**Kick-off: powered gait trainer for rehabilitation clinics**

Our clinics want to get stroke and spinal patients walking over the floor sooner, with one attendant instead of three. We need a lower limb rehabilitation exoskeleton on a walking frame: powered legs that move the patient's own through a stored gait, on a frame that carries what the patient can't. We run the machines ourselves with our own technicians, so they must be repairable on site with hand tools and few kinds of spares. Plan for 100 machines a year.

**Wearer**
- Up to 100 kg, 1.55 to 1.85 m tall, hips 330 to 380 mm wide. Fitted to the next wearer without tools.
- Taken over from a wheelchair seat 500 mm high, brought to standing within a minute, and lifted clear of the floor if needed.

**Walking**
- Hip from 20° back to 90° forward, knee from straight to 90°, both at 120°/s.
- Up to 50 kg of body weight relieved. The pelvis rises and falls by 12 mm in the stored gait; relief may change by no more than 35 N each way.
- The wearer can follow the exercise on a screen; the therapist sets it from behind.

**Place**
- Level indoor floors, and doorways 1,100 mm wide and 2,000 mm high.
- Stays upright on a 10° slope with a wearer aboard.
- Wiped with disinfectant between wearers.
- One hour away from the mains at an average of 200 W.
- Total mass 73 kg.

**Safety**
- If power fails, the wearer stays held, and the attendant can lower them by hand.
- The attendant can stop all powered motion at once. Restarting takes a deliberate act.
- No joint may be driven past the wearer's range, even by a faulty controller.

Please come back with a layout, the load cases and an honest list of what falls short.

# The design

**What the loads are**

The wearer hangs, sits or stands, so I take 1,000 N on the back support, on the seat and on each foot in turn. The legs and pelvis mechanism add about 360 N to whatever lifts them. The front must stay free for walking and for the chair, so the lift stands behind the wearer, with the hips 400 mm ahead of its guides. Wearer and mechanism together give an overhang moment of about 450 Nm. That moment shapes the machine more than the weight does.

**Holding the wearer from behind**

An overhead hoist frame would avoid the overhang. But a 1.85 m wearer held 50 mm off the floor already reaches 1.9 m, and a spreader and beam above that won't pass a 2,000 mm door. A single column behind the back would be narrow, but the legs swing in turn, 400 mm apart: 100 N forward on one hip and back on the other twists it with 40 Nm. I choose a portal with two 20 mm guide rods 650 mm apart, where that twist is only a pair of 62 N forces.

Each rod carries two self-aligning ball bushings with centres 116 mm apart: 450 / (2 × 0.116) = 1.9 kN each. A wearer hanging on one hip, 200 mm off centre, adds 200 / (2 × 0.116) = 0.9 kN sideways, which makes 2.1 kN against 4 kN. The rods do flex. With their ends taken as pinned, the carriage leans by ML/12EI, about 0.6°, at mid height, and by more near the rod ends. The lugs that hang the carriage are therefore slotted fore and aft, 2 mm each way, which covers the lean at mid height. With a wearer hoisted, pinned rods would shift the lugs by about 5 mm and bend the lift screw: the stiffness of the rods' ends must be worked out before release, and the slots lengthened to suit.

The frame is welded from 35 mm steel tube, open at the front, with side rails for the wearer's hands and a push handle behind. Welded uprights may stand 2 mm out of place. The beam blocks and rod clamps are slotted for that, and the carriage itself sets the rods' spacing before they are tightened.

**A lift that can also give**

An actuator pushing from below needs a closed length above its 685 mm stroke. The nut's lowest place is 628 mm above the floor, so it doesn't fit. A standing Tr20x4 screw does. The 7 Nm gearmotor gives 2π × 7 × 0.33 / 0.004 = 3.6 kN, against about 1.4 kN needed. The screw, 15.5 mm at the root and loaded over some 700 mm, buckles at about 12 kN. At 210 rpm it travels 14 mm/s.

That is too slow to follow a pelvis rising 12 mm in half a second, so the motor can't regulate the relief. The carriage hangs from the nut on two springs instead, 4.5 N/mm together. Their 80 mm of preload carries the mechanism with 360 N, and another 140 mm of travel gives up to 630 N of relief. The nut's height sets how much. Springs this slender buckle, so a sleeve guides each from below and an acetal cup from above.

The screw is self-locking and the motor has a brake. With the brake lever thrown, a handwheel on the motor shaft lowers the wearer. A ring load cell under the thrust bearing reads the weight and halts the lift on an obstacle. Two limit sensors read the nut itself, so the springs don't shift them; a third stops a lightly loaded carriage below the rod sockets.

**Hips and knees**

With the hips set widest, 125 mm remains between the hip's reference plane and the side rail. A planetary gearmotor lying across the hip would hit the rail; the lift's, with only 7 Nm, is already 209 mm long. A frameless motor set flat against a size 20 strain wave unit, with brake and encoder, needs 97 mm and leaves 28 mm free. A hand on the rail could be caught there as the lift moves, so a guard must be added.

The motor's 0.6 Nm through 120:1 at 70 % gives 50 Nm; the reducer is rated at 52 Nm and limited to 113 Nm. Its 3,000 rpm becomes 150°/s. A wearer's leg held level asks 9.81 × (10 × 0.175 + 4.7 × 0.57 + 1.4 × 0.83) = 55 Nm at the hip, and I estimate about 88 Nm with the mechanism, or 100 Nm on the tallest wearer's legs. That is above the rating and below the peak, so it may last only moments. When seated, the chair carries the thighs. The knee needs 14 Nm for the wearer's shank and foot. The brake holds 0.7 × 120 = 84 Nm before reducer friction.

All four modules are alike, which leaves the technicians one joint drive to stock. A hardened pin in a closed groove stops each joint less than 2° beyond its range, whatever the controller does. The groove is shut in, out of a finger's reach.

**Fitting the legs**

Thigh and shank are telescopes, each with a sprung index pin and holes every 10 mm. A key in a closed keyway takes the twist and ends the travel, so with a lock forgotten the leg may slide but can't come apart. The thigh runs from 370 to 470 mm and the shank from 370 to 530 mm. The shank reaches further because the ankle pivots only 34 mm above the insole, below the wearer's own ankle. A handwheel and M12 screw set the width on each side.

The ankle has no motor. A coil spring lifts the toes with 5.3 Nm at neutral. A plain pelvic band would let an upright wearer slip through, so a seat sling, a lap belt and two leg straps close round the pelvis.

**Making a hundred a year**

At 400 joint housings a year I mill them from 7075; a casting would still need every bearing seat machined. Cranks, hangers and yokes follow the same route. Flat plates are cut by laser, covers are folded from 5052 sheet, and frame tubes are sawn or bent, coped and welded. Only the belt guard is printed, in PA12. Pads, belts and straps are cut flat, and the straps are sewn. Casters, bushings, reducers, motors, brakes, drives, batteries and screens are bought.

**Power, stops and cables**

A 25.6 V, 12 Ah battery holds 307 Wh. Two relays in series feed five servo drives, and each stop button opens both relays and both torque-off inputs. The controller must enable the relays again after a stop. The drives' logic stays alive, so no position is lost. One hybrid cable runs to each joint in a free loop. The knee's has 1,100 mm free before its thigh clip, enough for the lowest carriage and the longest thigh.

**Putting it together**

Weld and coat the frame, then fit casters, cabinet and lift drive. The carriage goes in complete with screw and springs, then the rods, then the top beam. Tighten the beam with the carriage up and the rod clamps with it down. The electronics follow, then the legs with their bench-built joints, and then the vest. For service the cabinet door comes off with six screws, and each joint cable unplugs.

**Check against the memo**

- Wearer of 100 kg: met for the lift and the bushings, by the sums above. The strength of the frame's welds, hip brackets and legs under 1,000 N isn't shown and must be calculated before release.
- Height 1.55 to 1.85 m: met for the legs; thighs of about 380 to 453 mm and shanks of 433 to 518 mm lie inside the ranges. The back plate has only one height above the hips, so the vest's fit on the shortest wearers is to be tested.
- Hip width: met, 300 to 420 mm between the strap buckles.
- Fitting without tools: met; the time it takes is to be tested.
- Seat at 500 mm: the height is met; the hips come down to 568 mm, and a sitter's are near 590 mm. The transfer itself, with one attendant, is to be tested. The hip drives stand where a wheelchair has its armrests and large wheels, and the back plate where it has its backrest, so a usual wheelchair won't fit: missed. Would the clinics first seat the wearer on a transfer chair with small wheels, whose armrests and back come off?
- Standing within a minute: met, 49 s for the whole travel.
- Clear of the floor: met by calculation, about 45 mm at 1.85 m and 100 kg.
- Joint ranges and speed: met, hip −25° to 100°, knee 0° to 100°, 150°/s. The motors can't hold a level leg for long.
- Relief: met, 64 kg at most. The springs change it by 27 N for 6 mm either way, but the friction of four loaded ball bushings, about 4 × 1.1 kN × 0.002 = 9 N, comes on top, so the limit of 35 N isn't shown: softer springs must be worked out, and the change is to be tested.
- Screens: met, a tablet on the right handrail and a panel on the top beam.
- Doorway: met, 954 mm with the casters standing across and the tablet folded in, and below 1,780 mm with the carriage at its top.
- 10° slope: about 17° by calculation (345 mm of half track under a centre 1.1 m high); to be tested.
- One hour at 200 W: met by calculation, 1.5 h.
- Mass 73 kg: missed. My sum of the parts is about 85 kg, and the changes asked for below add to it. I know of no cheap way to take out 12 kg: can the clinics accept the weight?
- Power failure: holding is met for the lift, whose screw locks itself. The leg brakes hold a level leg only with the reducer's friction, 84 / 0.7 = 120 Nm against 100; that is to be tested, and a stronger brake fitted if they slip. Lowering by hand is met by calculation: 400 mm takes 100 turns of the wheel, at about 0.9 Nm for the screw, and the leg brakes open only with current, from a button on the cabinet. With the battery and the charger both dead the legs would stay stiff, so a 1.5 Ah reserve pack lies on the cabinet. The attendant switches the main breaker off and plugs the pack into the charging socket, where it feeds the drives' logic and the leg brakes. Even at the 5 A of the socket's fuse it lasts 1.5 / 5 = 0.3 h, or 18 minutes; 100 turns at 2 s each take less than 4. Its charge lamp is to be read before each wearer.
- Stopping: met for the attendant, missed for the wearer, who can't reach the buttons behind them. One more must go on each handrail, in series with those two: a stroke may leave the wearer only one arm to press with. Their housings, and a cable path along the rails that keeps the 28 mm beside the hip drives free, are to be worked out.
- Restarting by a deliberate act: not shown. The buttons latch, but the controller must also wait for a start on the panel before it enables the relays; its software isn't in the model yet.
- Driven past range: met by the pins only for wearers who have the joints' full range. The pins can't be reset, so a wearer who bends less depends on the controller's limits: missed for them. Each hip and knee needs end stops that are set to the wearer without tools and hold the motor's peak of 1.5 Nm through 120:1, 180 Nm without friction; their room on the wearer's side, where the cranks turn, is to be checked. Running into a pin or an end stop at full speed is to be tested.
- Disinfectant: coated metal is suitable; fabric, foam and leather soak up what is wiped on them: missed. The pads need sealed covers and the straps a coated webbing; both are to be tested.
- Repair on site: met for drives, cables and bushings. The bonded leg tubes are replaced as assemblies.

**What holds up the release**

The model that follows lacks the stop buttons on the handrails, the end stops that are set to the wearer, the guards beside the hip drives, and the sealed pads and coated straps. These hold up its release, as do the calculations asked for above; the chair and the mass wait for the clinics' answers.

design.py (build123d, millimetres) builds the pieces and their assembly, and ends with product, the parts list, where each made piece names the folder of its shop programs. Its other words: bodies: what moves as one, the first standing still; joins: how the copies of a body hold; joints: a tree, each at 0 in the pose drawn; stops: copies that meet at the end of a range; couples: gears, screws, belts and cables; rolls: how it runs on the floor; springs: their two ends; order: each copy with the way it comes from, and how far; show: about six seconds of the product at work; along: threaded on before the wire is fixed; slings: cloth or cord fast to two bodies; carries: the load of its use; yearly: how many are made in a year; spec: the ratings, loads, sizes and flows of such a product; drives: what moves each axis; tools: tool points with their payload; harnesses: wires and cables with their ends, holds and runs, cut to length. Part 1 of 6:

FILE: design.py
"""Gait trainer: two powered legs and a vest on the lift of a four-caster walking frame.

X points to the wearer's left, Y backward and Z up; the origin lies on the floor between the main uprights.
"""
import math

from build123d import *


# ---- Walking frame
TUBE_D, TUBE_WALL, PROP_WALL, TUBE_BEND = 35, 1.5, 1.2, 50
COPE_BACK, WELD_GAP, VENT_D = 8, 0.1, 4
TRACK_X, RAIL_Z, RAIL_FRONT, RAIL_REAR = 380, 167.5, -840, 312
POST_Y, NOSE_Y, GRIP_Y, REAR_Y = -615, -830, -745, 225
STEP_Z, MID_Z, GRIP_Z = 645, 855, 1012
HANDLE_Z, HANDLE_Y = 1320, 200
CASTER_YS, CASTER_H, WHEEL_D, TRAIL, CASTER_TURN = (-798, 266), 145, 100, 35, 12
PAD_W, PAD_L, PAD_T, CASTER_T = 80, 94, 5, 4
CASTER_HOLES = [(x, y) for x in (-29, 29) for y in (-36, 36)]  # top plate of a 100 mm caster, 58 x 72
SQUARE, SQUARE_WALL, FRONT_CROSS_WALL, REAR_CROSS_WALL, SHELF_Z = 35, 1.5, 2, 1.2, 842  # shelf under the cabinet
CROSS_YS = (47.5, 225.5)
SHELF_REAR, DECK_Z = CROSS_YS[1] + SQUARE / 2, SHELF_Z + SQUARE

# ---- Portal and lift
BEAM_L, BEAM_W, BEAM_H, BEAM_WALL, BEAM_Z = 808, 50, 100, 2, 1382
SPIGOT_D, SPIGOT_L, SPIGOT_SCREW_Z, FRAME_PLAY = 20, 40, 22, 2  # each welded upright may stand FRAME_PLAY off its place
BEAM_BLOCK_X, BEAM_BLOCK_PLAY, BEAM_PLUG_L = (310, 396), 1.2, 7.5  # the play allows for the extrusion's tolerance
BEAM_BLOCK_Y = (BEAM_WALL + BEAM_BLOCK_PLAY - BEAM_W / 2, BEAM_W / 2 - BEAM_WALL)
ROD_D, ROD_X, ROD_Z0, ROD_Z1 = 20, 325, 365, 1372
SOCKET_D, SOCKET_H, SOCKET_SET_Z = 40, 50, -30
CLAMP_H, CLAMP_T, CLAMP_JAW, CLAMP_GAP, CLAMP_SCREW_Z, CLAMP_EDGE = 42, 24, 17, 1, 11, 6.5
CLAMP_SPAN, ROD_SCREW_X, UPRIGHT_SCREW_X = TRACK_X - ROD_X, 17.5, 23.5
CUP_H, CUP_SEAT, CUP_SCREW_X, TOP_BEARING_Z = 17, 12, 24, BEAM_Z - 10
LIFT_DOWN, LIFT_UP, LIFT_LEAD, LIFT_SPEED = -325, 360, 4, 14  # travel of the nut on its Tr20x4 screw: from a wheelchair's seat to a hoist on sunk springs
NUT_L, NUT_FLANGE, NUT_BLOCK_H, NUT_BLOCK_Y, NUT_SCREW_X = 52, 10, 30, 20, 24
NUT_Z = BEAM_Z - CUP_H - NUT_L - LIFT_UP  # at the top the nut meets the bearing cup
THRUST_Z = NUT_Z - NUT_FLANGE - 6 + LIFT_DOWN  # at the bottom its screw heads meet the lift plate
THRUST_H, CELL_H, CELL_GROOVE, LIFT_PLATE_T, LIFT_BOSS_H, LIFT_POST_D, KEEPER_T = 16, 8, 7, 14, 14, 16, 2
LIFT_BOLT_X, MOTOR_Y, MOTOR_L, MOTOR_PCD, MOTOR_SINK, BELT_TAKE_UP = 31, 120, 209, 52, 6, 3
MOTOR_Z = THRUST_Z - LIFT_BOSS_H
LIFT_PLATE_Z = MOTOR_Z - LIFT_PLATE_T
PULLEY_D, PULLEY_L, PULLEY_Z, GUARD_H = 30.7, 25, LIFT_PLATE_Z - 26, 35  # HTD 5M, 20 teeth
GUARD_SCREWS, LOWERING_Z = [(-32, 78), (32, 78)], LIFT_PLATE_Z - GUARD_H + 2
COLUMN_X, COLUMN_Y, COLUMN_T, COLUMN_SLOT, COLUMN_SCREW_Y = 40, 23, 1, 11, 13  # guard round the lift screw
COLUMN_SCREW_ZS = (THRUST_Z - LIFT_BOSS_H / 2, BEAM_Z - 10)
FLOAT, FLOAT_X, FLOAT_ROD_D, LUG_H, LUG_SCREW_X, LUG_SCREW_Z = 140, 64, 10, 22, 9, -15  # sprung travel of the carriage under the nut
FLOAT_D, FLOAT_WIRE, FLOAT_COILS, FLOAT_L, FLOAT_FREE = 38, 3.8, 23.5, 263, 343
GUIDE_D, BUFFER_D, BUFFER_H, TOP_BUFFER_D, TOP_BUFFER_H, BUFFER_BORE, FLOAT_SEAT_T = 28, 25, 20, 20, 5, 9.5, 3  # the buffers are a push fit on the rods
SPRING_CUP_D, SPRING_CUP_BORE, SPRING_CUP_DEPTH, LUG_PILOT_D, LUG_PILOT_H = 43, 40, 70, 28, 3
LUG_Z, FLOAT_ROD_L, GUIDE_L = NUT_Z - TOP_BUFFER_H, FLOAT_L + LUG_PILOT_H + LUG_H + TOP_BUFFER_H, FLOAT_L - FLOAT - BUFFER_H

# ---- Cabinet
SKIN, DECK_T, STRIP_T, BRACKET_T = 1.2, 1.5, 1.5, 2.5
CAB_FRONT, CAB_Z0, CAB_Z1, SLOPE_Y, SLOPE = 30, SHELF_Z, 1135, 120, 24
CAB_X, FLOOR_Z = TRACK_X + SQUARE / 2, DECK_Z + DECK_T
EAVE_Z = CAB_Z1 - (SHELF_REAR - SLOPE_Y) * math.tan(math.radians(SLOPE))
CAB_SCREW_XS, SIDE_SCREW_YS, SKIRT_Z, FRONT_LIP_Z, REAR_LIP_Z = (-250, 250), (85, 190), SHELF_Z + SQUARE / 2, 1119, 1064
DOOR_SCREW_XS, SKIRT_HOLE = (-340, 0, 340), 5  # the holes allow for the weldment
CHARGE_Y, CHARGE_Z, CHARGE_SCREW = 133, 910, 16
DRIVE_XS, DRIVE_Y, DRIVE_Z, DRIVE_SIZE, DRIVE_EAR = (125, 168, 211), 37, 1037, (34, 76, 100), 56
BRACKET_SCREW_X, BRACKET_SCREW_Y, GLAND_Y = 45, 53, 92
BATTERY_X, BATTERY_Y, BATTERY_SIZE, STRAP_SCREW_X = -296, 137, (77, 181, 167), 55
RESERVE_X, RESERVE_Y, RESERVE_SIZE = 300, 75, (144, 44, 42)  # on the cabinet's top, above the charge socket
BOARD_Y, BOARD_SIZE, BOARD_Z, BOARD_T = 197, (240, 76), DECK_Z + 10, 1.6
BOARD_HOLES = [(x, y) for x in (-114, 0, 114) for y in (-32, 32)]
OUTLET_XS = (78, 38, 98, 18, 58)  # the drives' sockets on the power board
STOP_X, BREAKER_X, RELEASE_X, CONSOLE_RUN = 225, -90, 0, 72
FLAG_X, FLAG_Y, FLAG_Z, FLAG_H, FLAG_FOOT_Z = 97, 14, 123, 20, (52, 68)
FLAG_GAP, FINGER_ROOM = 5.5, 28.5  # a wearer's weight closes the flag's gap by up to 3.5
SENSOR_L, SENSOR_HOLE, SENSOR_X, SENSOR_SEAT_Y, NUT_GAP, OVERRUN = 40, 12.5, 12, 38, 1.5, 8  # the nut's sensors trip OVERRUN before its stops
PANEL_SIZE, PANEL_TILT, PANEL_KNEE_Y, PANEL_SCREW_X, PANEL_SCREW_RUN = (236, 160, 22), 25, 56, 37.5, 14  # VESA 75 screw spacing

# ---- Carriage and pelvis
CAR_Z, CAR_H, CAR_X, END_T = 992, 161, 273, 12
CAR_FRONT, CAR_BEVEL, PLATE_Y, PLATE_T = -132, 25, -28, 12
BLOCK_R, BLOCK_POCKET, BUSHING_D, BUSHING_L = 22, 20, 32, 45  # ISO 10285 series 3 bushing for a 20 mm rod
BLOCK_SCREWS, BUSHING_SCREW_Z = [(y, z) for y in (-11, 11) for z in (-62, 62)], (CAR_H - BUSHING_L) / 2
PLATE_SCREW_ZS, SPINE_SCREW_ZS = (-66, -40, 40, 66), (-50, 20)
PLATE_WINDOWS = ((70, 96), (192, 116))  # middle and length
COVER_SCREW_Y, COVER_SCREW_Z = -62, 26
WIDTH_Y, WIDTH_ROD_Z, WIDTH_ROD_SEAT, WIDTH_IN, WIDTH_OUT, WIDTH_PITCH = -78, 48, 8, -23, 37, 1.75
SLIDER_X, SLIDER_W, ARM_T, ARM_H, HANDWHEEL_D = 207.5, 50, 20, 80, 100
HIP_PLATE_T, ARM_SCREW_YS, HANGER_SCREW_X, HIP_SCREW_Z = 12, (-250, -218), 20, 22
SPINE_T, SPINE_DEPTH, BACK_Y, BACK_T, BACK_W, BACK_Z0, BACK_Z1 = 12, 36, -212, 3, 324, 965, 1425
BACK_SCREW_ZS, RIB_ZS, RIB_T, RIB_SCREW_XS = (990, 1112, 1340, 1368), (1098, 1354), 8, (-122, -24, 24, 122)

# ---- Vest
BELT_Z, BELT_H, FLAP_Z, FLAP_H, PADDED, WEBBING = 1098, 104, 1092, 138, 4, 2
BELT_FRONT, BELT_HALF, BELT_CORNER, BELT_FACET = -485, 180, 100, 50
STRAP_X, STRAP_W, STRAP_END_Z, STRAP_SCREW_Z, BELT_SCREW_X, STERNUM_Z, STERNUM_TURN = 132, 56, 1195, 1385, 115, 1262, 28
TAIL_RUN, TAIL_W, TAIL_L, ADJUSTER_T = 90, 25, 235, 6
SLING_X, SLING_Z, SLING_DROP, SLING_TILT, SLING_T, SLING_W, SLING_END_W, SLING_TAIL, ANCHOR_T = 178, CAR_Z + 28, 245, 27, 3, 110, 50, 80, 3
LAP_REACH, LAP_TILT, LEG_STRAP_X, LEG_STRAP_W = 115, -55, 22, 38
BINDING_W, BINDING_T, TAPE_W, TAPE_H = 5, 1, 40, 26

LEG_X, HIP_Y, HIP_Z, THIGH, SHANK = 200, -400, 885, 400, 420
THIGH_RANGE, SHANK_RANGE = (370, 470), (370, 530)
HIP_POSE, KNEE_POSE = (-3, 12), (42, 9)
HIP_RANGE, KNEE_RANGE, ANKLE_UP, ANKLE_DOWN = (-25, 100), (0, 100), 15, 20
LINK_D, OUTER_D, OUTER_WALL, STEM_D, SHANK_WALL = 25, 32, 3.4, 20, 2.4
CRANK_L, CRANK_FLOOR, CRANK_PIN, YOKE_L, YOKE_FLOOR, YOKE_PIN = 100, 58, 80, 130, 68, 82
THIGH_ROD_END, THIGH_TUBE_END, COLLAR_D, COLLAR_H = 275, 269, 42, 46
THIGH_KNOB = THIGH_TUBE_END - COLLAR_H / 2
SHANK_TUBE_END, SLEEVE_L, SHANK_KNOB, SHANK_KEY_Z, STEM_Z0, STEM_Z1 = 325, 118, 258, 272, 18, 284
THIGH_KEY, SHANK_KEY, SHIN_KEY = (8, 7, 32), (6, 6, 28), (6, 6, 63)  # DIN 6885 A: width, height and length
KEY_SINK, KEY_PLAY, SHIN_KEY_SINK = 3.95, 0.05, 1.4
INDEX_D, INDEX_DEPTH, INDEX_PITCH, INDEX_FLAT, INDEX_FLAT_W = 6.1, 5.5, 10, 0.8, 11
LOCK_M, LOCK_PITCH, LOCK_NOSE_D, LOCK_NOSE, LOCK_THREAD, LOCK_L, LOCK_PIN = 12, 1.5, 9.5, 5.5, 14, 23, 5  # clamping index plunger
COLLAR_BOSS, SLEEVE_BOSS, SLEEVE_BOSS_L = 28, 25.5, 64  # room for the plungers' threads
CUFF_Z, CUFF_REAR, CUFF_FRONT, CUFF_INNER, CUFF_SCREW_Y, YOKE_BACK = 110, 72, -86, -171, 13, -24
CUFF_T, CUFF_PLATE, BAND_W = 3, 5, 76
SHIN_Z, SHIN_X, SHIN_FRONT, SHIN_HALF, SHIN_H, SHIN_BAR_T, SHIN_BAR_W = -140, -92, -72, 62, 168, 10, 45
SHIN_SCREW_X, SHIN_CLAMP_W, SHIN_CLAMP_H, SHIN_CLAMP_YS, PINCH_Y, LEVER_SCREW_L = 11, 36, 44, (-31, 30), 20, 45
BAR_SCREWS, BAR_GROOVE = [(y, z) for y in (-22, PINCH_Y) for z in (-14, 14)], (54, 12, 1)
ANKLE_W, ANKLE_NECK, ANKLE_FRONT, ANKLE_REAR, ANKLE_TOP, ANKLE_ROOF, ANKLE_CHEEK, ANKLE_PIN_D, STEM_PIN_Z = 45, 32, 26, 38, 44, 14, 14, 12, 31
STIRRUP_T, STIRRUP_Z, STIRRUP_FLANGE, STIRRUP_HUB, HORN_W = 20, -35, 12, 10, 4
STIRRUP_SCREWS = [(x, y) for x in (-16, 16) for y in (-12, 12)]
SPRING_Y, SPRING_Z, SPRING_D, SPRING_WIRE, SPRING_COILS, SPRING_L, SPRING_FREE = 22, -8, 17, 2.8, 10, 48, 59
FOOT_X, FOOT_W, HEEL_Y, TOE_Y, FOOT_R, FOOT_T, SOLE_T = -88, 112, 70, -205, 46, 8, 6
TOE_STRAP_Y, TOE_STRAP_Z, TOE_R, INSTEP_REACH, INSTEP_R, FOOT_STRAP_W, STRAP_TUCK, TAB_GRIP = -123, 85, 52, 88, 56, 38, 24, 22

# ---- Joint module
CASE, CASE_R, CASE_Z0, CASE_Z1, CASE_EDGE = 104, 30, 18, 76, 1.5
CAP_D, CAP_Z, CAP_ROOF = 86, 97, 93.6
GEAR_D, GEAR_NOSE_D, GEAR_SPIGOT_D, GEAR_Z0, GEAR_Z1, GEAR_Z2 = 93, 72, 56, 21, 28, 38  # size 20 strain wave unit
GEAR_PCD, OUTPUT_PCD, OUTPUT_PILOT, GEAR_SCREWS = 82, 32, 14, 8
RING_D, RING_Z0, HEAD_Z, ARM_Z1, HUB_D, DISC_T, CRANK_T, NECK_W = 95.6, 2, 7.5, 17.5, 56, 10, 17, 36
STATOR_D, STATOR_Z0, STATOR_Z1, ROTOR_BORE, ROTOR_Z = 68, 45.5, 61, 34, 48
BEARING_ZS, ROOM_D, SHIELD_Z0, SHIELD_Z1 = (39.5, 60), 82, 62, 66
SHIELD_PCD, BRAKE_PCD, POST_PCD, LEAD_R, LEAD_ANGLE = 75, 40, 62, 30, -66
SHAFT_FLAT, WAVE_H, CLIP_GROOVE_D, CLIP_GROOVE_W = 5.3, 9, 11.5, 1.1  # groove for a DIN 471 circlip, 12 mm
MAGNET_Z, SENSING_L, ENCODER_Z, ENCODER_D, ENCODER_PLUG, BRAKE_PLUG = 80.5, 90, 86, 72, 205, 243
MOTOR_SENSOR_R = 10.5  # over the ring magnet's rim, where its radial and tangential fields are alike
JACK_M, JACK_Z, JACK_L, COUPLING_L, PLUG_L, JACK_POCKET = 17, 64.5, 10.5, 10, 52, (28, 6, 55)  # M17 hybrid socket; width, corner radius and floor of the room behind it
GROOVE_W, GROOVE_DEPTH, STOP_MARGIN = 7, 7, 1
HIP_GROOVE, KNEE_GROOVE = (90, HIP_RANGE), (-90, (-KNEE_RANGE[1], -KNEE_RANGE[0]))  # middle of a stop groove, and the forward swing that it allows

# ---- Wearer's tablet
MOUNT_Z, MOUNT_H, MOUNT_NOSE, MOUNT_NOSE_H, MOUNT_PIN, NOSE_PLATE_T = 880, 60, -119, 42, -98, 3
NOSE_SCREWS = [(x, z) for x in (-16, 16) for z in (6, MOUNT_NOSE_H - 6)]
MOUNT_SCREWS = [(x, z) for x in (-24, 24) for z in (12, 48)]
TABLET_ARM, HEAD_H = [(0, 16), (-157, 237), (-178, 395)], 40  # base, elbow and wrist
TABLET_SIZE, TABLET_TILT, TABLET_SWIVEL = (236, 156, 9), 25, -44

TIGHT, DOWEL_GRIP = 0.01, 0.02  # fixed bearing seats are M7, floating ones H7; dowel holes are reamed under size
RIVET_NUT_D, RIVET_NUT_L, CLINCH_D = 6, 9, 5.4  # M4 threads in tube and sheet
PITCH = {3: 0.5, 4: 0.7, 5: 0.8, 6: 1, 8: 1.25, 10: 1.5, 12: 1.75}
CLEAR = {3: 3.4, 4: 4.5, 5: 5.5, 6: 6.6, 8: 9}
BASE = (Align.CENTER, Align.CENTER, Align.MIN)
PX, NX, PY, NY, PZ, NZ = (1, 0, 0), (-1, 0, 0), (0, 1, 0), (0, -1, 0), (0, 0, 1), (0, 0, -1)
SIDES = (1, -1)


# ======== Features that many pieces share

def aim(point, way):
    """A place whose Z axis points the given way."""
    return Plane(point, z_dir=way).location


def circle_of(pcd, count, start, z=0):
    return [on_circle(pcd, start + k * 360 / count, z) for k in range(count)]


def on_circle(pcd, angle, z=0):
    return (pcd / 2 * math.cos(math.radians(angle)), pcd / 2 * math.sin(math.radians(angle)), z)


def boss(point, way, d, length):
    with Locations(aim(point, way)):
        Cylinder(d / 2, length, align=BASE)


def block(xs, ys, zs, mode=Mode.ADD):
    with Locations((sum(xs) / 2, sum(ys) / 2, sum(zs) / 2)):
        Box(abs(xs[1] - xs[0]), abs(ys[1] - ys[0]), abs(zs[1] - zs[0]), mode=mode)


def holes(points, way, d, depth):
    with Locations(*[aim(p, way) for p in points]):
        Cylinder(d / 2, depth, align=BASE, mode=Mode.SUBTRACT)


def tapped(points, way, m, depth):
    """Blind threads, each with its tap drill two pitches deeper."""
    holes(points, way, m, depth)
    holes(points, way, round(m - PITCH[m], 1), depth + 2 * PITCH[m])


def seats(points, way, d, depth, lead=0.5):
    """Bores with a lead-in chamfer."""
    holes(points, way, d, depth)
    with Locations(*[aim(p, way) for p in points]):
        Cone(d / 2 + lead, d / 2, lead, align=BASE, mode=Mode.SUBTRACT)


def cope(centre, axis, back):
    """A fishmouth for the frame tube through centre; back points along the coped tube."""
    holes([Vector(centre) + Vector(back) * WELD_GAP - Vector(axis) * TUBE_D], axis, TUBE_D, 2 * TUBE_D)


def outline(corners, plane=Plane.XY):
    """A polygon through (u, v) or (u, v, corner radius)."""
    with BuildSketch() as sketch:
        points = [c[:2] for c in corners]
        turning = sum(a[0] * b[1] - a[1] * b[0] for a, b in zip(points, points[1:] + points[:1]))
        Polygon(*(points if turning > 0 else points[::-1]), align=None)
        for u, v, radius in (c for c in corners if len(c) == 3):
            fillet(sketch.vertices().sort_by_distance((u, v, 0))[0], radius)
    return plane * sketch.sketch


def rounded(us, vs, radius, plane=Plane.XY):
    return outline([(us[0], vs[0], radius), (us[1], vs[0], radius), (us[1], vs[1], radius), (us[0], vs[1], radius)], plane)


def half_section(steps):
    """The half section of a round piece, from (diameter, z) or (diameter, z, corner radius)."""
    return outline([(s[0] / 2, *s[1:]) for s in steps], Plane.XZ)


def course(corners):
    """A line through (u, v) ... (u, v, bend radius) ... (u, v): its straights (start, end) and bends (angle, radius)."""
    points = [Vector(*c[:2]) for c in corners]
    ways = [(b - a).normalized() for a, b in zip(points, points[1:])]
    bends = [(math.degrees(math.atan2(a.cross(b).Z, a.dot(b))), c[2]) for a, b, c in zip(ways, ways[1:], corners[1:])]
    setback = [0, *(r * math.tan(math.radians(abs(a)) / 2) for a, r in bends), 0]
    return [(points[k] + way * setback[k], points[k + 1] - way * setback[k + 1]) for k, way in enumerate(ways)], bends


def both_halves(side):
    """A course and its mirror image about u = 0."""
    return side + [(-c[0], *c[1:]) for c in side[::-1]]


def beside(corners, shift):
    """The course that runs shift to the left of this one."""
    straights, bends = course(corners)
    lefts = [(b - a).normalized().rotate(Axis.Z, 90) for a, b in straights]
    moves = [(a + b) * shift / (1 + a.dot(b)) for a, b in zip(lefts[:1] + lefts, lefts + lefts[-1:])]
    radii = [(), *((r - shift * math.copysign(1, angle),) for angle, r in bends), ()]
    return [(c[0] + move.X, c[1] + move.Y, *r) for c, move, r in zip(corners, moves, radii)]


def part_way(corners, turn, run):
    """The course, ended by a straight run after turn degrees of its last bend."""
    straights, bends = course(corners)
    (start, end), (angle, radius) = straights[-2], bends[-1]
    way, tangent = (end - start).normalized(), radius * math.tan(math.radians(turn / 2))
    corner = end + way * tangent
    tip = corner + way.rotate(Axis.Z, math.copysign(turn, angle)) * (tangent + run)
    return [*corners[:-2], (corner.X, corner.Y, radius), (tip.X, tip.Y)]


def centre_line(corners, shift=0):
    """The course as lines and arcs, shifted to its left."""
    straights = [[p + (b - a).normalized().rotate(Axis.Z, 90) * shift for p in (a, b)] for a, b in course(corners)[0]]
    with BuildLine() as line:
        for (a, b), following in zip(straights, straights[1:] + [None]):
            Line(a, b)
            if following:
                TangentArc(b, following[0], tangent=b - a)
    return line.wire(), straights[0][0], straights[-1][1]


def strip(corners, thickness, plane=Plane.XY):
    """The section of a sheet or strap that is bent along a course."""
    (left, a0, a1), (right, b0, b1) = centre_line(corners, thickness / 2), centre_line(corners, -thickness / 2)
    return plane * Face(Wire([*left.edges(), *right.edges(), Edge.make_line(a0, b0), Edge.make_line(a1, b1)]))


def tube_section(d, wall, plane=Plane.XY):
    with BuildSketch(plane) as sketch:
        Circle(d / 2)
        Circle(d / 2 - wall, mode=Mode.SUBTRACT)
    return sketch.sketch


def box_section(w, h, wall, plane):
    with BuildSketch(plane) as sketch:
        Rectangle(w, h)
        Rectangle(w - 2 * wall, h - 2 * wall, mode=Mode.SUBTRACT)
    return sketch.sketch


def slots(centres, length, width, plane=Plane.XY, turn=0):
    with BuildSketch(plane) as sketch:
        with Locations(*centres):
            SlotOverall(length, width, rotation=turn)
    return sketch.sketch


def keyhole(d, width, length, blend, plane=Plane.XY):
    """A disc with an arm along Y."""
    with BuildSketch() as sketch:
        Circle(d / 2)
        with Locations((0, length / 2)):
            Rectangle(width, abs(length))
        fillet(sketch.vertices().filter_by(lambda v: abs(abs(v.X) - width / 2) < 0.01 and abs(v.Y) < d / 2), blend)
    return plane * sketch.sketch


def pear(d, reach, plane=Plane.XY):
    """A disc drawn out along Y to a flat nose."""
    nose = 10
    x, y, _ = on_circle(d, 90 - math.degrees(math.atan2(nose, reach) + math.acos(d / 2 / math.hypot(nose, reach))))
    with BuildSketch() as sketch:
        with BuildLine():
            Polyline((x, y), (nose, reach), (-nose, reach), (-x, y))
            ThreePointArc((-x, y), (0, -d / 2), (x, y))
        make_face()
        fillet(sketch.vertices().group_by(Axis.Y)[-1], 3)
    return plane * sketch.sketch


def hexagon(flats, z=0):
    with BuildSketch(Plane.XY.offset(z)) as sketch:
        RegularPolygon(flats / 2, 6, major_radius=False)
    return sketch.sketch


def coil(d, wire, length):
    with BuildPart() as piece:
        extrude(tube_section(d, wire), length)
    return piece.part


def level(z):
    return Plane.XY.offset(z)


# ======== Walking frame: steel tube, TIG welded; the tubes vent into the base rails

POST_COURSE = [(POST_Y, RAIL_Z + COPE_BACK), (POST_Y, STEP_Z, TUBE_BEND), (NOSE_Y, STEP_Z, TUBE_BEND), (NOSE_Y, MID_Z, TUBE_BEND), (-COPE_BACK, MID_Z)]
HANDRAIL_COURSE = [(GRIP_Y, COPE_BACK), (GRIP_Y, GRIP_Z - MID_Z, TUBE_BEND), (-COPE_BACK, GRIP_Z - MID_Z)]
HANDLE_COURSE = [(TRACK_X, COPE_BACK), (TRACK_X, HANDLE_Y, TUBE_BEND), (-TRACK_X, HANDLE_Y, TUBE_BEND), (-TRACK_X, COPE_BACK)]
UPRIGHT_L = BEAM_Z - 3 - RAIL_Z


def make_base_rail():
    with BuildPart() as piece:
        extrude(tube_section(TUBE_D, TUBE_WALL, Plane((0, RAIL_FRONT, 0), z_dir=PY)), RAIL_REAR - RAIL_FRONT)
        holes([(0, y, 0) for y in (POST_Y, 0, REAR_Y)], PZ, VENT_D, TUBE_D)
    return piece.part


def make_main_upright():
    with BuildPart() as piece:
        extrude(tube_section(TUBE_D, TUBE_WALL, level(COPE_BACK)), UPRIGHT_L - COPE_BACK)
        cope((0, 0, 0), PY, PZ)
        holes([(0, 0, GRIP_Z - RAIL_Z)], NY, VENT_D, TUBE_D)
        holes([(0, 0, HANDLE_Z - RAIL_Z)], PY, VENT_D, TUBE_D)
    return piece.part


def make_rear_upright():
    with BuildPart() as piece:
        extrude(tube_section(TUBE_D, PROP_WALL, level(COPE_BACK)), SHELF_Z - RAIL_Z - COPE_BACK)
        cope((0, 0, 0), PY, PZ)
    return piece.part


def make_front_post():
    with BuildPart() as piece:
        sweep(tube_section(TUBE_D, TUBE_WALL, Plane((0, *POST_COURSE[0]), z_dir=PZ)), Plane.YZ * centre_line(POST_COURSE)[0])
        cope((0, POST_Y, RAIL_Z), PY, PZ)
        cope((0, 0, MID_Z), PZ, NY)
    return piece.part


def make_handrail():
    with BuildPart() as piece:
        sweep(tube_section(TUBE_D, TUBE_WALL, Plane((0, *HANDRAIL_COURSE[0]), z_dir=PZ)), Plane.YZ * centre_line(HANDRAIL_COURSE)[0])
        cope((0, GRIP_Y, 0), PY, PZ)
        cope((0, 0, GRIP_Z - MID_Z), PZ, NY)
    return piece.part


def make_push_handle():
    with BuildPart() as piece:
        sweep(tube_section(TUBE_D, TUBE_WALL, Plane((*HANDLE_COURSE[0], 0), z_dir=PY)), centre_line(HANDLE_COURSE)[0])
        for s in SIDES:
            cope((s * TRACK_X, 0, 0), PZ, PY)
    return piece.part


def make_bearer():
    with BuildPart() as piece:
        extrude(box_section(SQUARE, SQUARE, SQUARE_WALL, Plane((0, COPE_BACK, 0), z_dir=PY)), SHELF_REAR - COPE_BACK)
        cope((0, 0, 0), PZ, PY)
        holes([(0, y, 0) for y in SIDE_SCREW_YS], PX, RIVET_NUT_D, SQUARE)
    return piece.part


def crossmember(wall, skirt_xs, deck_screws):
    """Square tube between the bearers; the cabinet's skirt is screwed to its -Y face."""
    with BuildPart() as piece:
        extrude(box_section(SQUARE, SQUARE, wall, Plane.YZ), TRACK_X - SQUARE / 2, both=True)
        holes([(s * LIFT_BOLT_X, 0, 0) for s in SIDES], NZ, CLEAR[8], SQUARE)
        holes([(s * LIFT_BOLT_X, 0, 0) for s in SIDES], PZ, 14.5, SQUARE)
        holes([(x, 0, 0) for x in skirt_xs], NY, RIVET_NUT_D, SQUARE)
        holes([(x, y, 0) for x, y in deck_screws], PZ, RIVET_NUT_D, SQUARE)
    return piece.part


BRACKET_SCREWS = [(s * DRIVE_XS[1] + t * BRACKET_SCREW_X, BRACKET_SCREW_Y) for s in SIDES for t in SIDES]
DECK_SCREWS = [(s * DRIVE_XS[2], CROSS_YS[1]) for s in SIDES]
GLANDS = [(s * x, GLAND_Y) for x in DRIVE_XS[1:] for s in SIDES]
GROMMETS, GROMMET_HOLE = [(52, 84), (-52, 84), (72, MOTOR_Y)], 12  # for the lower limit sensor, the load cell and the lift motor
LID_GLANDS = [(-DRIVE_XS[0], GLAND_Y), (GROMMETS[0][0], GLAND_Y)]  # for the touch panel and the upper limit sensor
LOWER_SENSOR_SCREWS, UPPER_SENSOR_SCREWS = [(SENSOR_X, y) for y in (52, 70)], [(SENSOR_X, z) for z in (18, 38)]


def make_front_crossmember():
    return crossmember(FRONT_CROSS_WALL, CAB_SCREW_XS, [(x, y - CROSS_YS[0]) for x, y in BRACKET_SCREWS])


def make_rear_crossmember():
    return crossmember(REAR_CROSS_WALL, DOOR_SCREW_XS, [(x, 0) for x, _ in DECK_SCREWS])


def make_caster_pad():
    with BuildPart() as piece:
        with BuildSketch():
            RectangleRounded(PAD_W, PAD_L, 8)
        extrude(amount=PAD_T)
        holes([(x, y, 0) for x, y in CASTER_HOLES], PZ, 6, PAD_T)
    return piece.part


def make_upright_spigot():
    """Welded into the upright; the top beam sits on its collar."""
    plug, pin = TUBE_D - 2 * TUBE_WALL - 0.4, SPIGOT_D - 0.2
    with BuildPart() as piece:
        revolve(half_section([(0, -11), (plug - 2, -11), (plug, -10), (plug, -3), (TUBE_D, -3), (TUBE_D, 0), (pin, 0),
                              (pin, SPIGOT_L - 1), (pin - 2, SPIGOT_L), (0, SPIGOT_L)]), Axis.Z)
        holes([(0, -SPIGOT_D, SPIGOT_SCREW_Z)], PY, 8, 2 * SPIGOT_D)
    return piece.part


# ======== Portal and lift

def make_top_beam():
    with BuildPart() as piece:
        extrude(box_section(BEAM_W, BEAM_H, BEAM_WALL, Plane.YZ.shift_origin((0, 0, BEAM_H / 2))), BEAM_L / 2, both=True)
        holes([(s * ROD_X, 0, 0) for s in SIDES], PZ, SPIGOT_D + 1, BEAM_WALL)
        holes([(s * TRACK_X, 0, 0) for s in SIDES], PZ, SPIGOT_D + 2 * FRAME_PLAY, BEAM_WALL)
        holes([(s * CUP_SCREW_X, 0, 0) for s in SIDES], PZ, RIVET_NUT_D, BEAM_WALL)
        holes([(s * ROD_X, 0, SPIGOT_SCREW_Z) for s in SIDES], NY, 11, BEAM_W)
        holes([(s * TRACK_X, 0, SPIGOT_SCREW_Z) for s in SIDES], PY, 8 + 2 * FRAME_PLAY, BEAM_W)
        holes([(s * PANEL_SCREW_X, 0, BEAM_H) for s in SIDES], NZ, RIVET_NUT_D, BEAM_WALL)
        holes([(x, 0, z) for x, z in UPPER_SENSOR_SCREWS], PY, RIVET_NUT_D, BEAM_W)
    return piece.part


def make_beam_block():
    """Inside each end of the beam. It holds the rod socket and slides on the upright's spigot: the carriage sets the rods' spacing before the beam screws are tightened."""
    height, span, (front, rear) = SPIGOT_SCREW_Z - BEAM_WALL, TRACK_X - ROD_X, BEAM_BLOCK_Y
    with BuildPart() as piece:
        extrude(rounded([x - ROD_X for x in BEAM_BLOCK_X], (front, rear), 4), height, both=True)
        chamfer(piece.edges().group_by(Axis.Z)[0] + piece.edges().group_by(Axis.Z)[-1], 1)
        extrude(slots([(span, 0)], SPIGOT_D + 2 * FRAME_PLAY, SPIGOT_D), height, both=True, mode=Mode.SUBTRACT)
        extrude(slots([(span / 2 - 1, 0)], 34, 22, turn=90), height, both=True, mode=Mode.SUBTRACT)
        for s in SIDES:
            seats([(0, 0, s * height)], (0, 0, -s), SPIGOT_D, 2 * height)
        holes([(0, front, 0)], PY, CLEAR[5], BEAM_W)
        holes([(span, front, 0)], PY, 8 + 2 * FRAME_PLAY, BEAM_W)
    return piece.part


def make_rod_socket():
    pin, floor, bore = SPIGOT_D - 0.1, ROD_Z1 - BEAM_Z, ROD_D + 0.05
    with BuildPart() as piece:
        revolve(half_section([(0, floor), (bore, floor), (bore, 1 - SOCKET_H), (bore + 2, -SOCKET_H), (SOCKET_D - 2, -SOCKET_H), (SOCKET_D, 1 - SOCKET_H),
                              (SOCKET_D, 0), (pin, 0), (pin, SPIGOT_L - 1), (pin - 2, SPIGOT_L), (0, SPIGOT_L)]), Axis.Z)
        holes([(0, -SPIGOT_D, SPIGOT_SCREW_Z)], PY, 5, 2 * SPIGOT_D)
        holes([(0, 0, SOCKET_SET_Z)], PY, 6, SOCKET_D)
    return piece.part


ROD_CAP_SCREWS, UPRIGHT_CAP_SCREWS = ([(middle + s * x, t * CLAMP_SCREW_Z) for s in SIDES for t in SIDES] for middle, x in ((0, ROD_SCREW_X), (CLAMP_SPAN, UPRIGHT_SCREW_X)))
CLAMP_SCREWS = ROD_CAP_SCREWS + UPRIGHT_CAP_SCREWS
CLAMP_CROWN = [(CLAMP_SPAN + x, y, r) for x, y, r in both_halves([(16, CLAMP_JAW, 6), (9, CLAMP_T, 12)])]


def clamp_jaw(screws, screw_hole, crown=()):
    """A jaw of the clamp that ties a guide rod's foot to its upright; the rod's seat is long, so that it is clamped where the lowered carriage puts it."""
    inner, outer = min(screws)[0] - CLAMP_EDGE, max(screws)[0] + CLAMP_EDGE
    with BuildPart() as piece:
        extrude(outline([(inner, CLAMP_GAP / 2), (outer, CLAMP_GAP / 2), (outer, CLAMP_JAW, 1.5), *crown, (inner, CLAMP_JAW, 1.5)]), CLAMP_H / 2, both=True)
        extrude(slots([(0, 0)], ROD_D + 2 * FRAME_PLAY, ROD_D), CLAMP_H, both=True, mode=Mode.SUBTRACT)
        holes([(CLAMP_SPAN, 0, -CLAMP_H)], PZ, TUBE_D, 2 * CLAMP_H)
        holes([(x, 0, z) for x, z in screws], PY, screw_hole, CLAMP_T)
    return piece.part


def make_rod_clamp_front():
    return clamp_jaw(ROD_CAP_SCREWS, CLEAR[5])


def make_upright_cap():
    """Its four screws, at 3 kN each, hold 84 Nm on the upright; the rod's foot asks 19."""
    return clamp_jaw(UPRIGHT_CAP_SCREWS, CLEAR[5], CLAMP_CROWN)


def make_rod_clamp_rear():
    return clamp_jaw(CLAMP_SCREWS, 5, CLAMP_CROWN)


def column_end(z0, z1, screw_z):
    """A block that closes one end of the screw guard, tapped for it."""
    extrude(rounded((-COLUMN_X, COLUMN_X), (-COLUMN_Y, COLUMN_Y), 4, level(z0)), z1 - z0)
    for s in SIDES:
        tapped([(s * COLUMN_X, t * COLUMN_SCREW_Y, screw_z) for t in SIDES], (-s, 0, 0), 4, 9)


def make_bearing_cup():
    """Steadies the lift screw's top; its 6001 bearing floats 2 mm each way."""
    with BuildPart() as piece:
        column_end(-CUP_H, 0, COLUMN_SCREW_ZS[1] - BEAM_Z)
        seats([(0, 0, 0)], NZ, 28, CUP_SEAT)
        holes([(0, 0, 0)], NZ, 24, CUP_H)
        holes([(s * CUP_SCREW_X, 0, 0) for s in SIDES], NZ, CLEAR[4], CUP_H)
    return piece.part


MOTOR_SCREWS = [(x, MOTOR_Y + y) for x, y, _ in circle_of(MOTOR_PCD, 4, 0)]
LIFT_BOLTS = [(s * LIFT_BOLT_X, y) for y in CROSS_YS for s in SIDES]
KEEPERS = circle_of(43, 2, 35, LIFT_PLATE_T + LIFT_BOSS_H)
# The limit sensors read the nut's flange on the way down and its block on the way up, whatever the float does, and stay covered as far as the stops
NUT_LIMITS = [(SENSOR_X, NUT_Z - NUT_FLANGE + LIFT_DOWN + OVERRUN), (SENSOR_X, NUT_Z + NUT_BLOCK_H + LIFT_UP - OVERRUN)]
COLUMN_COURSE = both_halves([(COLUMN_X + COLUMN_T / 2, COLUMN_SLOT / 2), (COLUMN_X + COLUMN_T / 2, COLUMN_Y + COLUMN_T / 2, 1.5 * COLUMN_T)])


def make_lift_plate():
    """Hangs under the shelf on four posts. The screw's 3201 thrust bearing stands in it on a load cell; the gearmotor sits in slots that tension the belt."""
    top, crown = LIFT_PLATE_T, LIFT_PLATE_T + LIFT_BOSS_H
    with BuildPart() as piece:
        extrude(rounded((-COLUMN_X, COLUMN_X), (-COLUMN_Y, CROSS_YS[1] + 10), 4), top)
        column_end(top, crown, COLUMN_SCREW_ZS[0] - LIFT_PLATE_Z)
        seats([(0, 0, crown)], NZ, 32, THRUST_H + CELL_H)
        holes([(0, 0, 0)], PZ, 20, top)
        extrude(slots([(0, 26)], 32, CELL_GROOVE, level(crown), 90), 1 - THRUST_H - CELL_H, mode=Mode.SUBTRACT)
        tapped(KEEPERS, NZ, 5, 9)
        holes([(0, MOTOR_Y, 0)], PZ, 20, top)
        extrude(slots([(0, MOTOR_Y)], 36.1 + BELT_TAKE_UP, 36.1, level(top), 90), -4, mode=Mode.SUBTRACT)
        extrude(slots(MOTOR_SCREWS, CLEAR[5] + BELT_TAKE_UP, CLEAR[5], turn=90), top, mode=Mode.SUBTRACT)
        extrude(slots(MOTOR_SCREWS, 10 + BELT_TAKE_UP, 10, turn=90), MOTOR_SINK, mode=Mode.SUBTRACT)
        holes([(x, y, 0) for x, y in LIFT_BOLTS], PZ, CLEAR[8], top)
        tapped([(x, y, 0) for x, y in GUARD_SCREWS], PZ, 4, 9)
        tapped([(x, y, top) for x, y in LOWER_SENSOR_SCREWS], NZ, 4, 9)
        extrude(outline([(-30, 158, 9), (30, 158, 9), (30, 206, 9), (14, 226, 9), (-14, 226, 9), (-30, 206, 9)]), top, mode=Mode.SUBTRACT)
    return piece.part


def make_lift_post():
    with BuildPart() as piece:
        boss((0, 0, 0), PZ, LIFT_POST_D, SHELF_Z - MOTOR_Z)
        tapped([(0, 0, 0)], PZ, 8, 22)
        tapped([(0, 0, SHELF_Z - MOTOR_Z)], NZ, 8, 22)
    return piece.part


def make_screw_guard():
    """Two such channels shut in the lift screw, its nut and both end stops; the nut block's arms run in the slots between them."""
    low, high = COLUMN_SCREW_ZS
    with BuildPart() as piece:
        extrude(strip(COLUMN_COURSE, COLUMN_T, level(MOTOR_Z + 0.5)), BEAM_Z - MOTOR_Z - 2.5, dir=PZ)
        holes([(-2 * COLUMN_X, COLUMN_SCREW_Y, low)], PX, CLEAR[4], 4 * COLUMN_X)
        extrude(slots([(COLUMN_SCREW_Y, high)], CLEAR[4] + 2 * FRAME_PLAY, CLEAR[4], Plane.YZ, 90), 2 * COLUMN_X, both=True, mode=Mode.SUBTRACT)
    return piece.part


def make_rear_screw_guard():
    """The nut's two sensors look through it."""
    (x, low), (_, high), wide = *NUT_LIMITS, SENSOR_HOLE + 1.5
    with BuildPart() as piece:
        add(make_screw_guard())
        extrude(slots([(x, MOTOR_Z)], 2 * (low - MOTOR_Z) + wide, wide, Plane.XZ, 90), 2 * COLUMN_Y, dir=PY, mode=Mode.SUBTRACT)
        extrude(slots([(x, high)], wide + 2 * FRAME_PLAY, wide, Plane.XZ, 90), 2 * COLUMN_Y, dir=PY, mode=Mode.SUBTRACT)
    return piece.part


def make_belt_guard():
    with BuildPart() as piece:
        extrude(slots([(0, MOTOR_Y / 2)], MOTOR_Y + 44, 44, turn=90), -GUARD_H)
        fillet(piece.edges().group_by(Axis.Z)[0], 3)
        extrude(slots([(0, GUARD_SCREWS[0][1])], 78, 14), -3)
        extrude(slots([(0, MOTOR_Y / 2)], MOTOR_Y + 40, 40, turn=90), 2.5 - GUARD_H, mode=Mode.SUBTRACT)
        holes([(x, y, 0) for x, y in GUARD_SCREWS], NZ, CLEAR[4], 3)
        extrude(slots([(0, MOTOR_Y)], 31 + BELT_TAKE_UP, 31, turn=90), -GUARD_H, mode=Mode.SUBTRACT)
    return piece.part


# ======== Cabinet; its shell and top have their origin on the floor, under the middle of the portal

SKIN_R, STRIP_R, BRACKET_R = (1.5 * t for t in (SKIN, STRIP_T, BRACKET_T))
SHELL_COURSE = [(-CAB_X - SKIN / 2, SHELF_REAR + SKIN), (-CAB_X - SKIN / 2, CAB_FRONT - SKIN / 2, SKIN_R),
                (CAB_X + SKIN / 2, CAB_FRONT - SKIN / 2, SKIN_R), (CAB_X + SKIN / 2, SHELF_REAR + SKIN)]
TOP_COURSE = [(CAB_FRONT + SKIN / 2, FRONT_LIP_Z - 8), (CAB_FRONT + SKIN / 2, CAB_Z1, SKIN_R), (SLOPE_Y, CAB_Z1, SKIN_R),
              (SHELF_REAR - SKIN / 2, EAVE_Z + SKIN / 2 * math.tan(math.radians(SLOPE)), SKIN_R), (SHELF_REAR - SKIN / 2, REAR_LIP_Z - 8)]
CONSOLE = Pos(0, SLOPE_Y, CAB_Z1) * Rot(-SLOPE, 0, 0) * Pos(0, CONSOLE_RUN, SKIN / 2)
CAR_UP = BEAM_Z - SOCKET_H - CAR_Z - CAR_H / 2  # a light carriage comes to the rod sockets before the nut comes to its stop, and the float would then give way
CAR_LIMIT = (-FLAG_X, CAR_Z - FLAG_Z + CAR_UP - FINGER_ROOM)  # a third sensor ends its rise a finger's room under them


def make_cabinet_shell():
    with BuildPart() as piece:
        extrude(strip(SHELL_COURSE, SKIN, level(CAB_Z0)), CAB_Z1 + 1 - CAB_Z0, dir=PZ)
        extrude(outline([(0, CAB_Z0), (SHELF_REAR + SKIN, CAB_Z0, 3), (SHELF_REAR + SKIN, EAVE_Z + 0.5, 3), (SLOPE_Y, CAB_Z1 + 1, 3), (0, CAB_Z1 + 1)], Plane.YZ),
                2 * CAB_X, both=True, mode=Mode.INTERSECT)
        for s in SIDES:
            block((s * (CAB_X - SQUARE - 5), s * (CAB_X + 5)), (0, CAB_FRONT + 4), (CAB_Z0, DECK_Z + 1), Mode.SUBTRACT)
        holes([(-CAB_X - 5, y, SKIRT_Z) for y in SIDE_SCREW_YS], PX, SKIRT_HOLE, 2 * CAB_X + 10)
        holes([(x, CAB_FRONT, z) for x in CAB_SCREW_XS for z in (SKIRT_Z, FRONT_LIP_Z)], NY, SKIRT_HOLE, SKIN)
        holes([(CAR_LIMIT[0], CAB_FRONT, CAR_LIMIT[1])], NY, SENSOR_HOLE, SKIN)
        holes([(CAB_X, CHARGE_Y, CHARGE_Z)], PX, 17, SKIN)
        holes([(CAB_X, CHARGE_Y + s * CHARGE_SCREW, CHARGE_Z) for s in SIDES], PX, CLEAR[3], SKIN)
    return piece.part


def make_cabinet_top():
    inward = -CONSOLE.z_axis.direction
    with BuildPart() as piece:
        extrude(strip(TOP_COURSE, SKIN, Plane.YZ), CAB_X - 0.4, both=True)
        for s in SIDES:
            block((s * (CAB_X - 3), s * CAB_X), (0, CAB_FRONT + 5), (FRONT_LIP_Z - 10, CAB_Z1 + 5), Mode.SUBTRACT)
        holes([(x, CAB_FRONT, FRONT_LIP_Z) for x in CAB_SCREW_XS], PY, CLINCH_D, SKIN)
        holes([(x, SHELF_REAR, REAR_LIP_Z) for x in DOOR_SCREW_XS], NY, CLINCH_D, SKIN)
        for (x, y), d in zip(LID_GLANDS, (16.4, 12.4)):
            holes([(x, y, CAB_Z1 + SKIN)], NZ, d, 2 * SKIN)
        holes([(CONSOLE * Pos(s * STOP_X, 0, 1)).position for s in SIDES], inward, 22.4, 2 * SKIN)  # 22 mm push buttons
        holes([(CONSOLE * Pos(BREAKER_X, 0, 1)).position], inward, 12.4, 2 * SKIN)
        holes([(CONSOLE * Pos(RELEASE_X, 0, 1)).position], inward, 16.4, 2 * SKIN)
    return piece.part


def make_cabinet_door():
    with BuildPart() as piece:
        extrude(rounded((0.5 - CAB_X, CAB_X - 0.5), (0, REAR_LIP_Z + 12 - CAB_Z0), 3), SKIN)
        holes([(x, z - CAB_Z0, 0) for x in DOOR_SCREW_XS for z in (SKIRT_Z, REAR_LIP_Z)], PZ, SKIRT_HOLE, SKIN)
        extrude(slots([(s * DRIVE_XS[1], z + 12 * k) for s in SIDES for z in (60, 160) for k in range(4)], 110, 4), SKIN, mode=Mode.SUBTRACT)
    return piece.part


def make_deck():
    with BuildPart() as piece:
        extrude(rounded((1 - CAB_X, CAB_X - 1), (CAB_FRONT + 1, SHELF_REAR - 1), 4), DECK_T)
        holes([(x, y, 0) for x, y in GROMMETS], PZ, GROMMET_HOLE, DECK_T)
        holes([(x, y, 0) for x, y in GLANDS], PZ, 16.4, DECK_T)
        holes([(x, y, 0) for x, y in LIFT_BOLTS], PZ, CLEAR[8], DECK_T)
        holes([(x, y, 0) for x, y in BRACKET_SCREWS + DECK_SCREWS], PZ, SKIRT_HOLE, DECK_T)
        holes([(x, BOARD_Y + y, 0) for x, y in BOARD_HOLES], PZ, 4.2, DECK_T)
        holes([(BATTERY_X + s * STRAP_SCREW_X, BATTERY_Y, 0) for s in SIDES], PZ, CLINCH_D, DECK_T)
    return piece.part


BRACKET_COURSE = [(BRACKET_SCREW_Y + 10, BRACKET_T / 2), (DRIVE_Y - BRACKET_T / 2, BRACKET_T / 2, BRACKET_R), (DRIVE_Y - BRACKET_T / 2, DRIVE_Z + DRIVE_EAR + 10 - FLOOR_Z)]


def make_drive_bracket():
    """Carries three drives and spreads their heat into the deck."""
    with BuildPart() as piece:
        extrude(strip(BRACKET_COURSE, BRACKET_T, Plane.YZ), 61, both=True)
        holes([(s * BRACKET_SCREW_X, BRACKET_SCREW_Y, 0) for s in SIDES], PZ, CLEAR[4], BRACKET_T)
        holes([(x - DRIVE_XS[1], DRIVE_Y, DRIVE_Z + s * DRIVE_EAR - FLOOR_Z) for x in DRIVE_XS for s in SIDES], NY, CLINCH_D, BRACKET_T)
    return piece.part


SENSOR_LEG_Y, SENSOR_BRACKET_W, BEAM_BACK = SENSOR_SEAT_Y - BRACKET_T / 2, 20, (BEAM_W + BRACKET_T) / 2
SENSOR_BRACKET_COURSE = [(LOWER_SENSOR_SCREWS[1][1] + 7, MOTOR_Z + BRACKET_T / 2), (SENSOR_LEG_Y, MOTOR_Z + BRACKET_T / 2, BRACKET_R), (SENSOR_LEG_Y, NUT_LIMITS[0][1] + 12)]
UPPER_SENSOR_COURSE = [(BEAM_BACK, BEAM_Z + UPPER_SENSOR_SCREWS[1][1] + 7), (BEAM_BACK, BEAM_Z - 4, BRACKET_R), (SENSOR_LEG_Y, BEAM_Z - 26, BRACKET_R), (SENSOR_LEG_Y, NUT_LIMITS[1][1] - 12)]


def sensor_bracket(corners, z, screws, way):
    with BuildPart() as piece:
        extrude(strip(corners, BRACKET_T, Plane.YZ.offset(SENSOR_X)), SENSOR_BRACKET_W / 2, both=True)
        holes(screws, way, CLEAR[4], BRACKET_T)
        holes([(SENSOR_X, SENSOR_SEAT_Y, z)], NY, SENSOR_HOLE, BRACKET_T)
    return piece.part


def make_sensor_bracket():
    return sensor_bracket(SENSOR_BRACKET_COURSE, NUT_LIMITS[0][1], [(x, y, MOTOR_Z) for x, y in LOWER_SENSOR_SCREWS], PZ)


def make_upper_sensor_bracket():
    return sensor_bracket(UPPER_SENSOR_COURSE, NUT_LIMITS[1][1], [(x, BEAM_W / 2, BEAM_Z + z) for x, z in UPPER_SENSOR_SCREWS], PY)


PACK_SCREWS = [(0, s * 14, BATTERY_SIZE[2]) for s in SIDES]
HAT_X, HAT_Z, HAT_W, HAT_R = BATTERY_SIZE[0] / 2 + 0.3 + STRIP_T / 2, BATTERY_SIZE[2] + STRIP_T / 2, 40, 3
HAT_COURSE = [(-STRAP_SCREW_X - 8, STRIP_T / 2), (-HAT_X, STRIP_T / 2, HAT_R), (-HAT_X, HAT_Z, HAT_R), (HAT_X, HAT_Z, HAT_R), (HAT_X, STRIP_T / 2, HAT_R), (STRAP_SCREW_X + 8, STRIP_T / 2)]


def make_battery_strap():
    with BuildPart() as piece:
        extrude(strip(HAT_COURSE, STRIP_T, Plane.XZ), HAT_W / 2, both=True)
        holes([(s * STRAP_SCREW_X, 0, 0) for s in SIDES] + PACK_SCREWS, PZ, CLEAR[4], STRIP_T)
    return piece.part


PANEL_KNEE = Pos(0, PANEL_KNEE_Y, BRACKET_T / 2) * Rot(PANEL_TILT - 90, 0, 0)
PANEL_SEAT = PANEL_KNEE * Pos(0, PANEL_SCREW_RUN, BRACKET_T / 2)

PANEL_COURSE = [(-14, BRACKET_T / 2), (PANEL_KNEE_Y, BRACKET_T / 2, BRACKET_R), tuple((PANEL_KNEE * Pos(0, 60, 0)).position)[1:]]


def make_panel_bracket():
    with BuildPart() as piece:
        extrude(strip(PANEL_COURSE, BRACKET_T, Plane.YZ), 50, both=True)
        holes([(s * PANEL_SCREW_X, 0, 0) for s in SIDES], PZ, CLEAR[4], BRACKET_T)
        holes([(PANEL_SEAT * Pos(s * PANEL_SCREW_X, 0, 1)).position for s in SIDES], -PANEL_SEAT.z_axis.direction, CLEAR[4], 2 * BRACKET_T)
    return piece.part


# ======== Carriage and pelvis

LUG_SCREW_XS = [s * FLOAT_X + t * LUG_SCREW_X for s in SIDES for t in SIDES]


def make_carriage_plate():
    half = CAR_H / 2 - 0.5
    with BuildPart() as piece:
        with BuildSketch():
            Rectangle(2 * CAR_X, 2 * half)
            for x, length in PLATE_WINDOWS:
                with Locations(*[(s * x, 0) for s in SIDES]):
                    RectangleRounded(length, 80, 12, mode=Mode.SUBTRACT)
        extrude(amount=PLATE_T)
        seats([(0, z, 0) for z in SPINE_SCREW_ZS], PZ, CLEAR[6], PLATE_T, 3.45)
        holes([(x, LUG_Z - CAR_Z + LUG_SCREW_Z, 0) for x in LUG_SCREW_XS], PZ, CLEAR[6], PLATE_T)
        holes([(-FLAG_X, -z, 0) for z in FLAG_FOOT_Z], PZ, 4, PLATE_T)
        for s in SIDES:
            tapped([(s * CAR_X, z, PLATE_T / 2) for z in PLATE_SCREW_ZS], (-s, 0, 0), 6, 15)
    return piece.part


def make_end_plate():
    """X runs backward, Y up and Z outboard."""
    h = CAR_H / 2
    with BuildPart() as piece:
        extrude(outline([(BLOCK_R, -h), (BLOCK_R, h), (CAR_FRONT + CAR_BEVEL, h, 3), (CAR_FRONT, h - CAR_BEVEL, 3),
                         (CAR_FRONT, CAR_BEVEL - h, 3), (CAR_FRONT + CAR_BEVEL, -h, 3)]), END_T)
        seats([(WIDTH_Y, s * WIDTH_ROD_Z, 0) for s in SIDES], PZ, ROD_D, WIDTH_ROD_SEAT)
        seats([(WIDTH_Y, 0, 0)], PZ, 14, END_T)
        holes([(y, z, 0) for y, z in BLOCK_SCREWS], PZ, CLEAR[8], END_T)
        holes([(PLATE_Y - PLATE_T / 2, z, 0) for z in PLATE_SCREW_ZS], PZ, CLEAR[6], END_T)
        tapped([(CAR_FRONT, s * COVER_SCREW_Z, END_T / 2) for s in SIDES], PX, 4, 9)
        for s in SIDES:
            tapped([(COVER_SCREW_Y, s * h, END_T / 2)], (0, -s, 0), 4, 9)
    return piece.part


def make_bush_block():
    """Holds two self-aligning ball bushings on a guide rod."""
    face, h = CAR_X + END_T - ROD_X, CAR_H / 2
    with BuildPart() as piece:
        with BuildSketch():
            Circle(BLOCK_R)
            Rectangle(-face, 2 * BLOCK_R, align=(Align.MAX, Align.CENTER))
        extrude(amount=h, both=True)
        holes([(0, 0, -h)], PZ, 28, CAR_H)
        extrude(rounded((-17, 17), (-51, 51), 9, Plane.YZ.offset(face)), BLOCK_POCKET, mode=Mode.SUBTRACT)
        for s in SIDES:
            seats([(0, 0, s * h)], (0, 0, -s), BUSHING_D, BUSHING_L)
            holes([(0, 0, s * BUSHING_SCREW_Z)], NY, 4, BLOCK_R + 1)
        tapped([(face, y, z) for y, z in BLOCK_SCREWS], PX, 8, 16)
    return piece.part
